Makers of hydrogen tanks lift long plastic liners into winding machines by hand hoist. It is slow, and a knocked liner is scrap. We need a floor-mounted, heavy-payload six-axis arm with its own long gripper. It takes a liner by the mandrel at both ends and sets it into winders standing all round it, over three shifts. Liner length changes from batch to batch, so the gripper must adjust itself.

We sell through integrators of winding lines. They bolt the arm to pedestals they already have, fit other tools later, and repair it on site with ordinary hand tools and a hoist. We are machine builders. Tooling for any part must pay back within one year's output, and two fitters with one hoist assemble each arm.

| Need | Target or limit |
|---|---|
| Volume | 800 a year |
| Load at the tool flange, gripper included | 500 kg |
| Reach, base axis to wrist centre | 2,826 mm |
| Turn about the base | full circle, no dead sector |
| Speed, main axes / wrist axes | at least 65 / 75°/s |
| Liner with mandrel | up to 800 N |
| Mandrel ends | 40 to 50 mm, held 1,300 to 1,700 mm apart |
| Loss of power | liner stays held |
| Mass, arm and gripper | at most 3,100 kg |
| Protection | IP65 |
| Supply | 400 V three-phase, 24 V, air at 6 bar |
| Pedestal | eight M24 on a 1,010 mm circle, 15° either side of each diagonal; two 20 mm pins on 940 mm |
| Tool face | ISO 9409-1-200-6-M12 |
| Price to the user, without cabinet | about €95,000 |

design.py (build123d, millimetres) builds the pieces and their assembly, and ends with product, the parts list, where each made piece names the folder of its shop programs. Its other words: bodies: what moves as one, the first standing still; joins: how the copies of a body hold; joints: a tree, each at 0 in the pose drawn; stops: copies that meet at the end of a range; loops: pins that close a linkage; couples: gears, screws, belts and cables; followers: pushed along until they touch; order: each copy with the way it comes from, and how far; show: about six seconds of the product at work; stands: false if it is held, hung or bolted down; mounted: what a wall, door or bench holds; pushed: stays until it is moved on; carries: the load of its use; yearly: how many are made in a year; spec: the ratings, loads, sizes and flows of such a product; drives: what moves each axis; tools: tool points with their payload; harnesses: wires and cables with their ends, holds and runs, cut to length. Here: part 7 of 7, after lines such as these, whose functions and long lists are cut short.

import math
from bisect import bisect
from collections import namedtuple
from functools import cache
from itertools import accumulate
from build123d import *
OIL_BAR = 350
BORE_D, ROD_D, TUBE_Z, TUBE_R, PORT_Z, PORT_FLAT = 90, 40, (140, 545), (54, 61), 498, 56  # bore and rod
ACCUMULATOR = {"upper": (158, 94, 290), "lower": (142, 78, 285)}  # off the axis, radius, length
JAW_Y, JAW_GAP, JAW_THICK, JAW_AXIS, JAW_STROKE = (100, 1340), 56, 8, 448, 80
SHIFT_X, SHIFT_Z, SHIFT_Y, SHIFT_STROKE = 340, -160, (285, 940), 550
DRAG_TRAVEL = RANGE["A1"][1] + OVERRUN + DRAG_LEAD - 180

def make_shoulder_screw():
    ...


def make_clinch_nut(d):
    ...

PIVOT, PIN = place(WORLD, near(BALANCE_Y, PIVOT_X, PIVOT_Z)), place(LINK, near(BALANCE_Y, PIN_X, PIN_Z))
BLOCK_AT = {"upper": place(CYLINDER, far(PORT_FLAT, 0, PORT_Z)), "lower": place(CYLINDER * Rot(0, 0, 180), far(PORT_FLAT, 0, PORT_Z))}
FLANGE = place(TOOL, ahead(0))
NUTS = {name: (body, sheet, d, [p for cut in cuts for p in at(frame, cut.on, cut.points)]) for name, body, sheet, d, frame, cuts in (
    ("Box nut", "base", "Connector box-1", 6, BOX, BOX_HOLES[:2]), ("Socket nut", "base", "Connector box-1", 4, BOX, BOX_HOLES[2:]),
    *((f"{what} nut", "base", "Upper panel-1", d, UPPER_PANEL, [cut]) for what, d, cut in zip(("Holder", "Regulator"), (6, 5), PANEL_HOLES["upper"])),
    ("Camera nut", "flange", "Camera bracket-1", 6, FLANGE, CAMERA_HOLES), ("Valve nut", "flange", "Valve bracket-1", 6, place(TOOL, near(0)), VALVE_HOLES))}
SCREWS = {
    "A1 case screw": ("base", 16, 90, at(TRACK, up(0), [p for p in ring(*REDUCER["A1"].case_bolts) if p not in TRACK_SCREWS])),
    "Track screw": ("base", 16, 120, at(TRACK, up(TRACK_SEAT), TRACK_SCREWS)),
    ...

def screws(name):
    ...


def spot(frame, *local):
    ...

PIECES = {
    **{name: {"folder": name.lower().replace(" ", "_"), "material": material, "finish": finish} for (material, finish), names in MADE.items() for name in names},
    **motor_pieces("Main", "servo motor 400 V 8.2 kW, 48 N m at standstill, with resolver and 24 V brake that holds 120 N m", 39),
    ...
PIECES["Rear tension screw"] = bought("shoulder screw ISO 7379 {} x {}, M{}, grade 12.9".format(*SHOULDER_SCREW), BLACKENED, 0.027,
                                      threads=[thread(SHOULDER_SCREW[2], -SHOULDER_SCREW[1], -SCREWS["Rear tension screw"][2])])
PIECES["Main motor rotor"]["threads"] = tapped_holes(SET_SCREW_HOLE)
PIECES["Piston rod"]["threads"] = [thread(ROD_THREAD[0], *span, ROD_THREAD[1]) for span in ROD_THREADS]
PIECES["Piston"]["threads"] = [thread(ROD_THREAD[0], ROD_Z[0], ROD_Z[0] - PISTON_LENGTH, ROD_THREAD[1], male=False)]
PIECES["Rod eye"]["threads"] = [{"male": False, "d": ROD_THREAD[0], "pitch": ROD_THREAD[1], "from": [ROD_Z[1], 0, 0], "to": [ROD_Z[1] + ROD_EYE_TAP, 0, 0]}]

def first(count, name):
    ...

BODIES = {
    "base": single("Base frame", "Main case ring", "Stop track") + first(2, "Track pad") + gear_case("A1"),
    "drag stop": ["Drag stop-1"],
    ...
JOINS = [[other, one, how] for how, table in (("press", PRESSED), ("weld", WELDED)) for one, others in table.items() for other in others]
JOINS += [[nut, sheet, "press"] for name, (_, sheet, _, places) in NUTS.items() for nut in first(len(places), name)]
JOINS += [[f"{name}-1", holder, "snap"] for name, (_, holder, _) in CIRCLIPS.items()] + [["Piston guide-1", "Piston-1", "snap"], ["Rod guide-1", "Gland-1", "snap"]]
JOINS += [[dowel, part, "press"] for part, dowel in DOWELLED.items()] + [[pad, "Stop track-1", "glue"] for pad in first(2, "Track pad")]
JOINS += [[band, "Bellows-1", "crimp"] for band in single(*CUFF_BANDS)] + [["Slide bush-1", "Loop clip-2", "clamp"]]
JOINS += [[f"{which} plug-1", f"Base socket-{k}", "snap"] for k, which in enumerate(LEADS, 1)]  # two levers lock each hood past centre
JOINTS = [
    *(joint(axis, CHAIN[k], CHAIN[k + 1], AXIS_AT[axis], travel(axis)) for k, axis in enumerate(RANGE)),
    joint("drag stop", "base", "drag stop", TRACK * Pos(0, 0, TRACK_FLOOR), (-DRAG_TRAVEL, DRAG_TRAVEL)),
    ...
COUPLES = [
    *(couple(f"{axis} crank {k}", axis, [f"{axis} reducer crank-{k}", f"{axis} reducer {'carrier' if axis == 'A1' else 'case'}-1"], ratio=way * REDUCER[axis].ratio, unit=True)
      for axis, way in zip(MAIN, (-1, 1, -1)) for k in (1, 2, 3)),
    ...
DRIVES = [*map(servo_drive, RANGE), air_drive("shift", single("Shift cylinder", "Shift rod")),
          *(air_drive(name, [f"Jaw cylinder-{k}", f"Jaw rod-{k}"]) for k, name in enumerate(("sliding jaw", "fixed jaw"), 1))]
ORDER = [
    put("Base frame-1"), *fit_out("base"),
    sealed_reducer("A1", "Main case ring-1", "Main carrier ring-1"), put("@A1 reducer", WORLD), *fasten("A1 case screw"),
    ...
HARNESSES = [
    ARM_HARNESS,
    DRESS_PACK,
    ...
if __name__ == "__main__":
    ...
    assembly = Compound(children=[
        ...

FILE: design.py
        *[p * make_clinch_nut(4) for p in NUTS["Socket nut"][3]],  # Socket nut
        *[p * make_clinch_nut(6) for p in NUTS["Holder nut"][3]],  # Holder nut
        *[p * make_clinch_nut(5) for p in NUTS["Regulator nut"][3]],  # Regulator nut
        *[p * make_clinch_nut(6) for p in NUTS["Camera nut"][3]],  # Camera nut
        *[p * make_clinch_nut(6) for p in NUTS["Valve nut"][3]],  # Valve nut
        *screws("A1 case screw"),  # A1 case screw
        *screws("Track screw"),  # Track screw
        *screws("A1 carrier screw"),  # A1 carrier screw
        *screws("A2 case screw"),  # A2 case screw
        *screws("A2 carrier screw"),  # A2 carrier screw
        *screws("A3 case screw"),  # A3 case screw
        *screws("A3 carrier screw"),  # A3 carrier screw
        *screws("A4 case screw"),  # A4 case screw
        *screws("A4 carrier screw"),  # A4 carrier screw
        *screws("A5 case screw"),  # A5 case screw
        *screws("A5 carrier screw"),  # A5 carrier screw
        *screws("A6 case screw"),  # A6 case screw
        *screws("A6 carrier screw"),  # A6 carrier screw
        *screws("A1 motor screw"),  # A1 motor screw
        *screws("A2 motor screw"),  # A2 motor screw
        *screws("A3 motor screw"),  # A3 motor screw
        *screws("A4 motor screw"),  # A4 motor screw
        *screws("A5 motor screw"),  # A5 motor screw
        *screws("A6 motor screw"),  # A6 motor screw
        *screws("Fork cartridge screw"),  # Fork cartridge screw
        *screws("Swing cartridge screw"),  # Swing cartridge screw
        *screws("Trunnion screw"),  # Trunnion screw
        *[p * make_shoulder_screw() for p in SCREWS["Rear tension screw"][3]],  # Rear tension screw
        *screws("Fork tension screw"),  # Fork tension screw
        *screws("Cover screw"),  # Cover screw
        *screws("Cap screw"),  # Cap screw
        *screws("Housing screw"),  # Housing screw
        *screws("Fork bridge screw"),  # Fork bridge screw
        *screws("Swing bridge screw"),  # Swing bridge screw
        *screws("Weight screw"),  # Weight screw
        *screws("Load pad screw"),  # Load pad screw
        *screws("Gland screw"),  # Gland screw
        *screws("Eye cap screw"),  # Eye cap screw
        *screws("Pivot screw"),  # Pivot screw
        *screws("Boss screw"),  # Boss screw
        *screws("Pin screw"),  # Pin screw
        *screws("Drum screw"),  # Drum screw
        *screws("Panel screw"),  # Panel screw
        *screws("Socket screw"),  # Socket screw
        *screws("Holder screw"),  # Holder screw
        *screws("Regulator screw"),  # Regulator screw
        *screws("Board screw"),  # Board screw
        *screws("Resolver box screw"),  # Resolver box screw
        *screws("Adapter screw"),  # Adapter screw
        *screws("Beam screw"),  # Beam screw
        *screws("Rail screw"),  # Rail screw
        *screws("Sliding sled screw"),  # Sliding sled screw
        *screws("Sliding block screw"),  # Sliding block screw
        *screws("Sliding cheek screw"),  # Sliding cheek screw
        *screws("Sliding cylinder screw"),  # Sliding cylinder screw
        *screws("Sliding mount screw"),  # Sliding mount screw
        *screws("Fixed sled screw"),  # Fixed sled screw
        *screws("Fixed block screw"),  # Fixed block screw
        *screws("Fixed cheek screw"),  # Fixed cheek screw
        *screws("Fixed cylinder screw"),  # Fixed cylinder screw
        *screws("Fixed mount screw"),  # Fixed mount screw
        *screws("Lug screw"),  # Lug screw
        *screws("Foot screw"),  # Foot screw
        *screws("Camera screw"),  # Camera screw
        *screws("Valve screw"),  # Valve screw
    ])

product = {
    "name": "Six-axis heavy-payload robot with beam gripper",
    "yearly": 800,
    "pieces": PIECES,
    "bodies": BODIES,
    "joins": JOINS,
    "joints": JOINTS,
    # The ranges of A1 to A6 are the controller's; the buffers of A1, A2, A3 and A5 stand OVERRUN degrees beyond them
    "followers": [{"joint": "drag stop", "between": ["Drag stop-1", "Column-1"], "pushed": True}],
    "stops": [{"joint": "drag stop", "at": way * DRAG_TRAVEL, "between": ["Drag stop-1", f"Track pad-{k}"]} for k, way in ((1, -1), (2, 1))]
    + [{"joint": drive["joint"], "at": end, "between": drive["by"]} for drive, stroke in zip(DRIVES[6:], (SHIFT_STROKE, JAW_STROKE, JAW_STROKE)) for end in (0, stroke)],
    "loops": [{"between": ["rod", "link"], "at": spot(PIN), "axis": [0, 1, 0]}],
    "couples": COUPLES,
    "drives": DRIVES,
    "tools": [{"on": "Tool flange-1", "at": spot(FLANGE), "payload_kg": 500}],
    "carries": [{"on": first(4, "Jaw cheek"), "newtons": 800}],  # a liner on its mandrel
    "harnesses": HARNESSES,
    "order": ORDER,
    "show": [{"move": {"A2": 45, "A3": -15, "A4": 4, "A5": -20, "A6": -8, "shift": 500}, "seconds": 1.4},
             {"move": {"sliding jaw": 70, "fixed jaw": 70}, "seconds": 0.4},
             {"move": {"A2": 15, "A3": -35, "A5": 15}, "seconds": 1},
             {"move": {"A1": -100, "A4": 25, "A6": 25}, "seconds": 1.6},
             {"move": {"sliding jaw": 0, "fixed jaw": 0}, "seconds": 0.4},
             {"move": {"A1": 0, "A2": 0, "A3": 0, "A4": 0, "A5": 0, "A6": 0, "shift": 0}, "seconds": 1.7}],
    "stands": False,
    "mounted": ["Base frame-1"],  # by eight M24 anchors and two pins of the site
    "spec": {"grams": 2385000 + 270000, "ip": 65, "volts": 400, "mates": [["Tool flange-1", "PCD 200"]],  # the gripper's 270 kg is an estimate
             "loads": [{"in": "Cylinder tube-1", "bar": OIL_BAR}, {"on": "Tool flange-1", "newtons": 4900, "way": [0, 0, -1], "at": spot(FLANGE)}],
             "flows": [{"of": "oil", "bar": OIL_BAR, "in": spot(frame, 0, 20, -24), "out": spot(frame, 0, 0, ACCUMULATOR[which][0] - PORT_FLAT - 6), "bore": 10} for which, frame in BLOCK_AT.items()]},
}
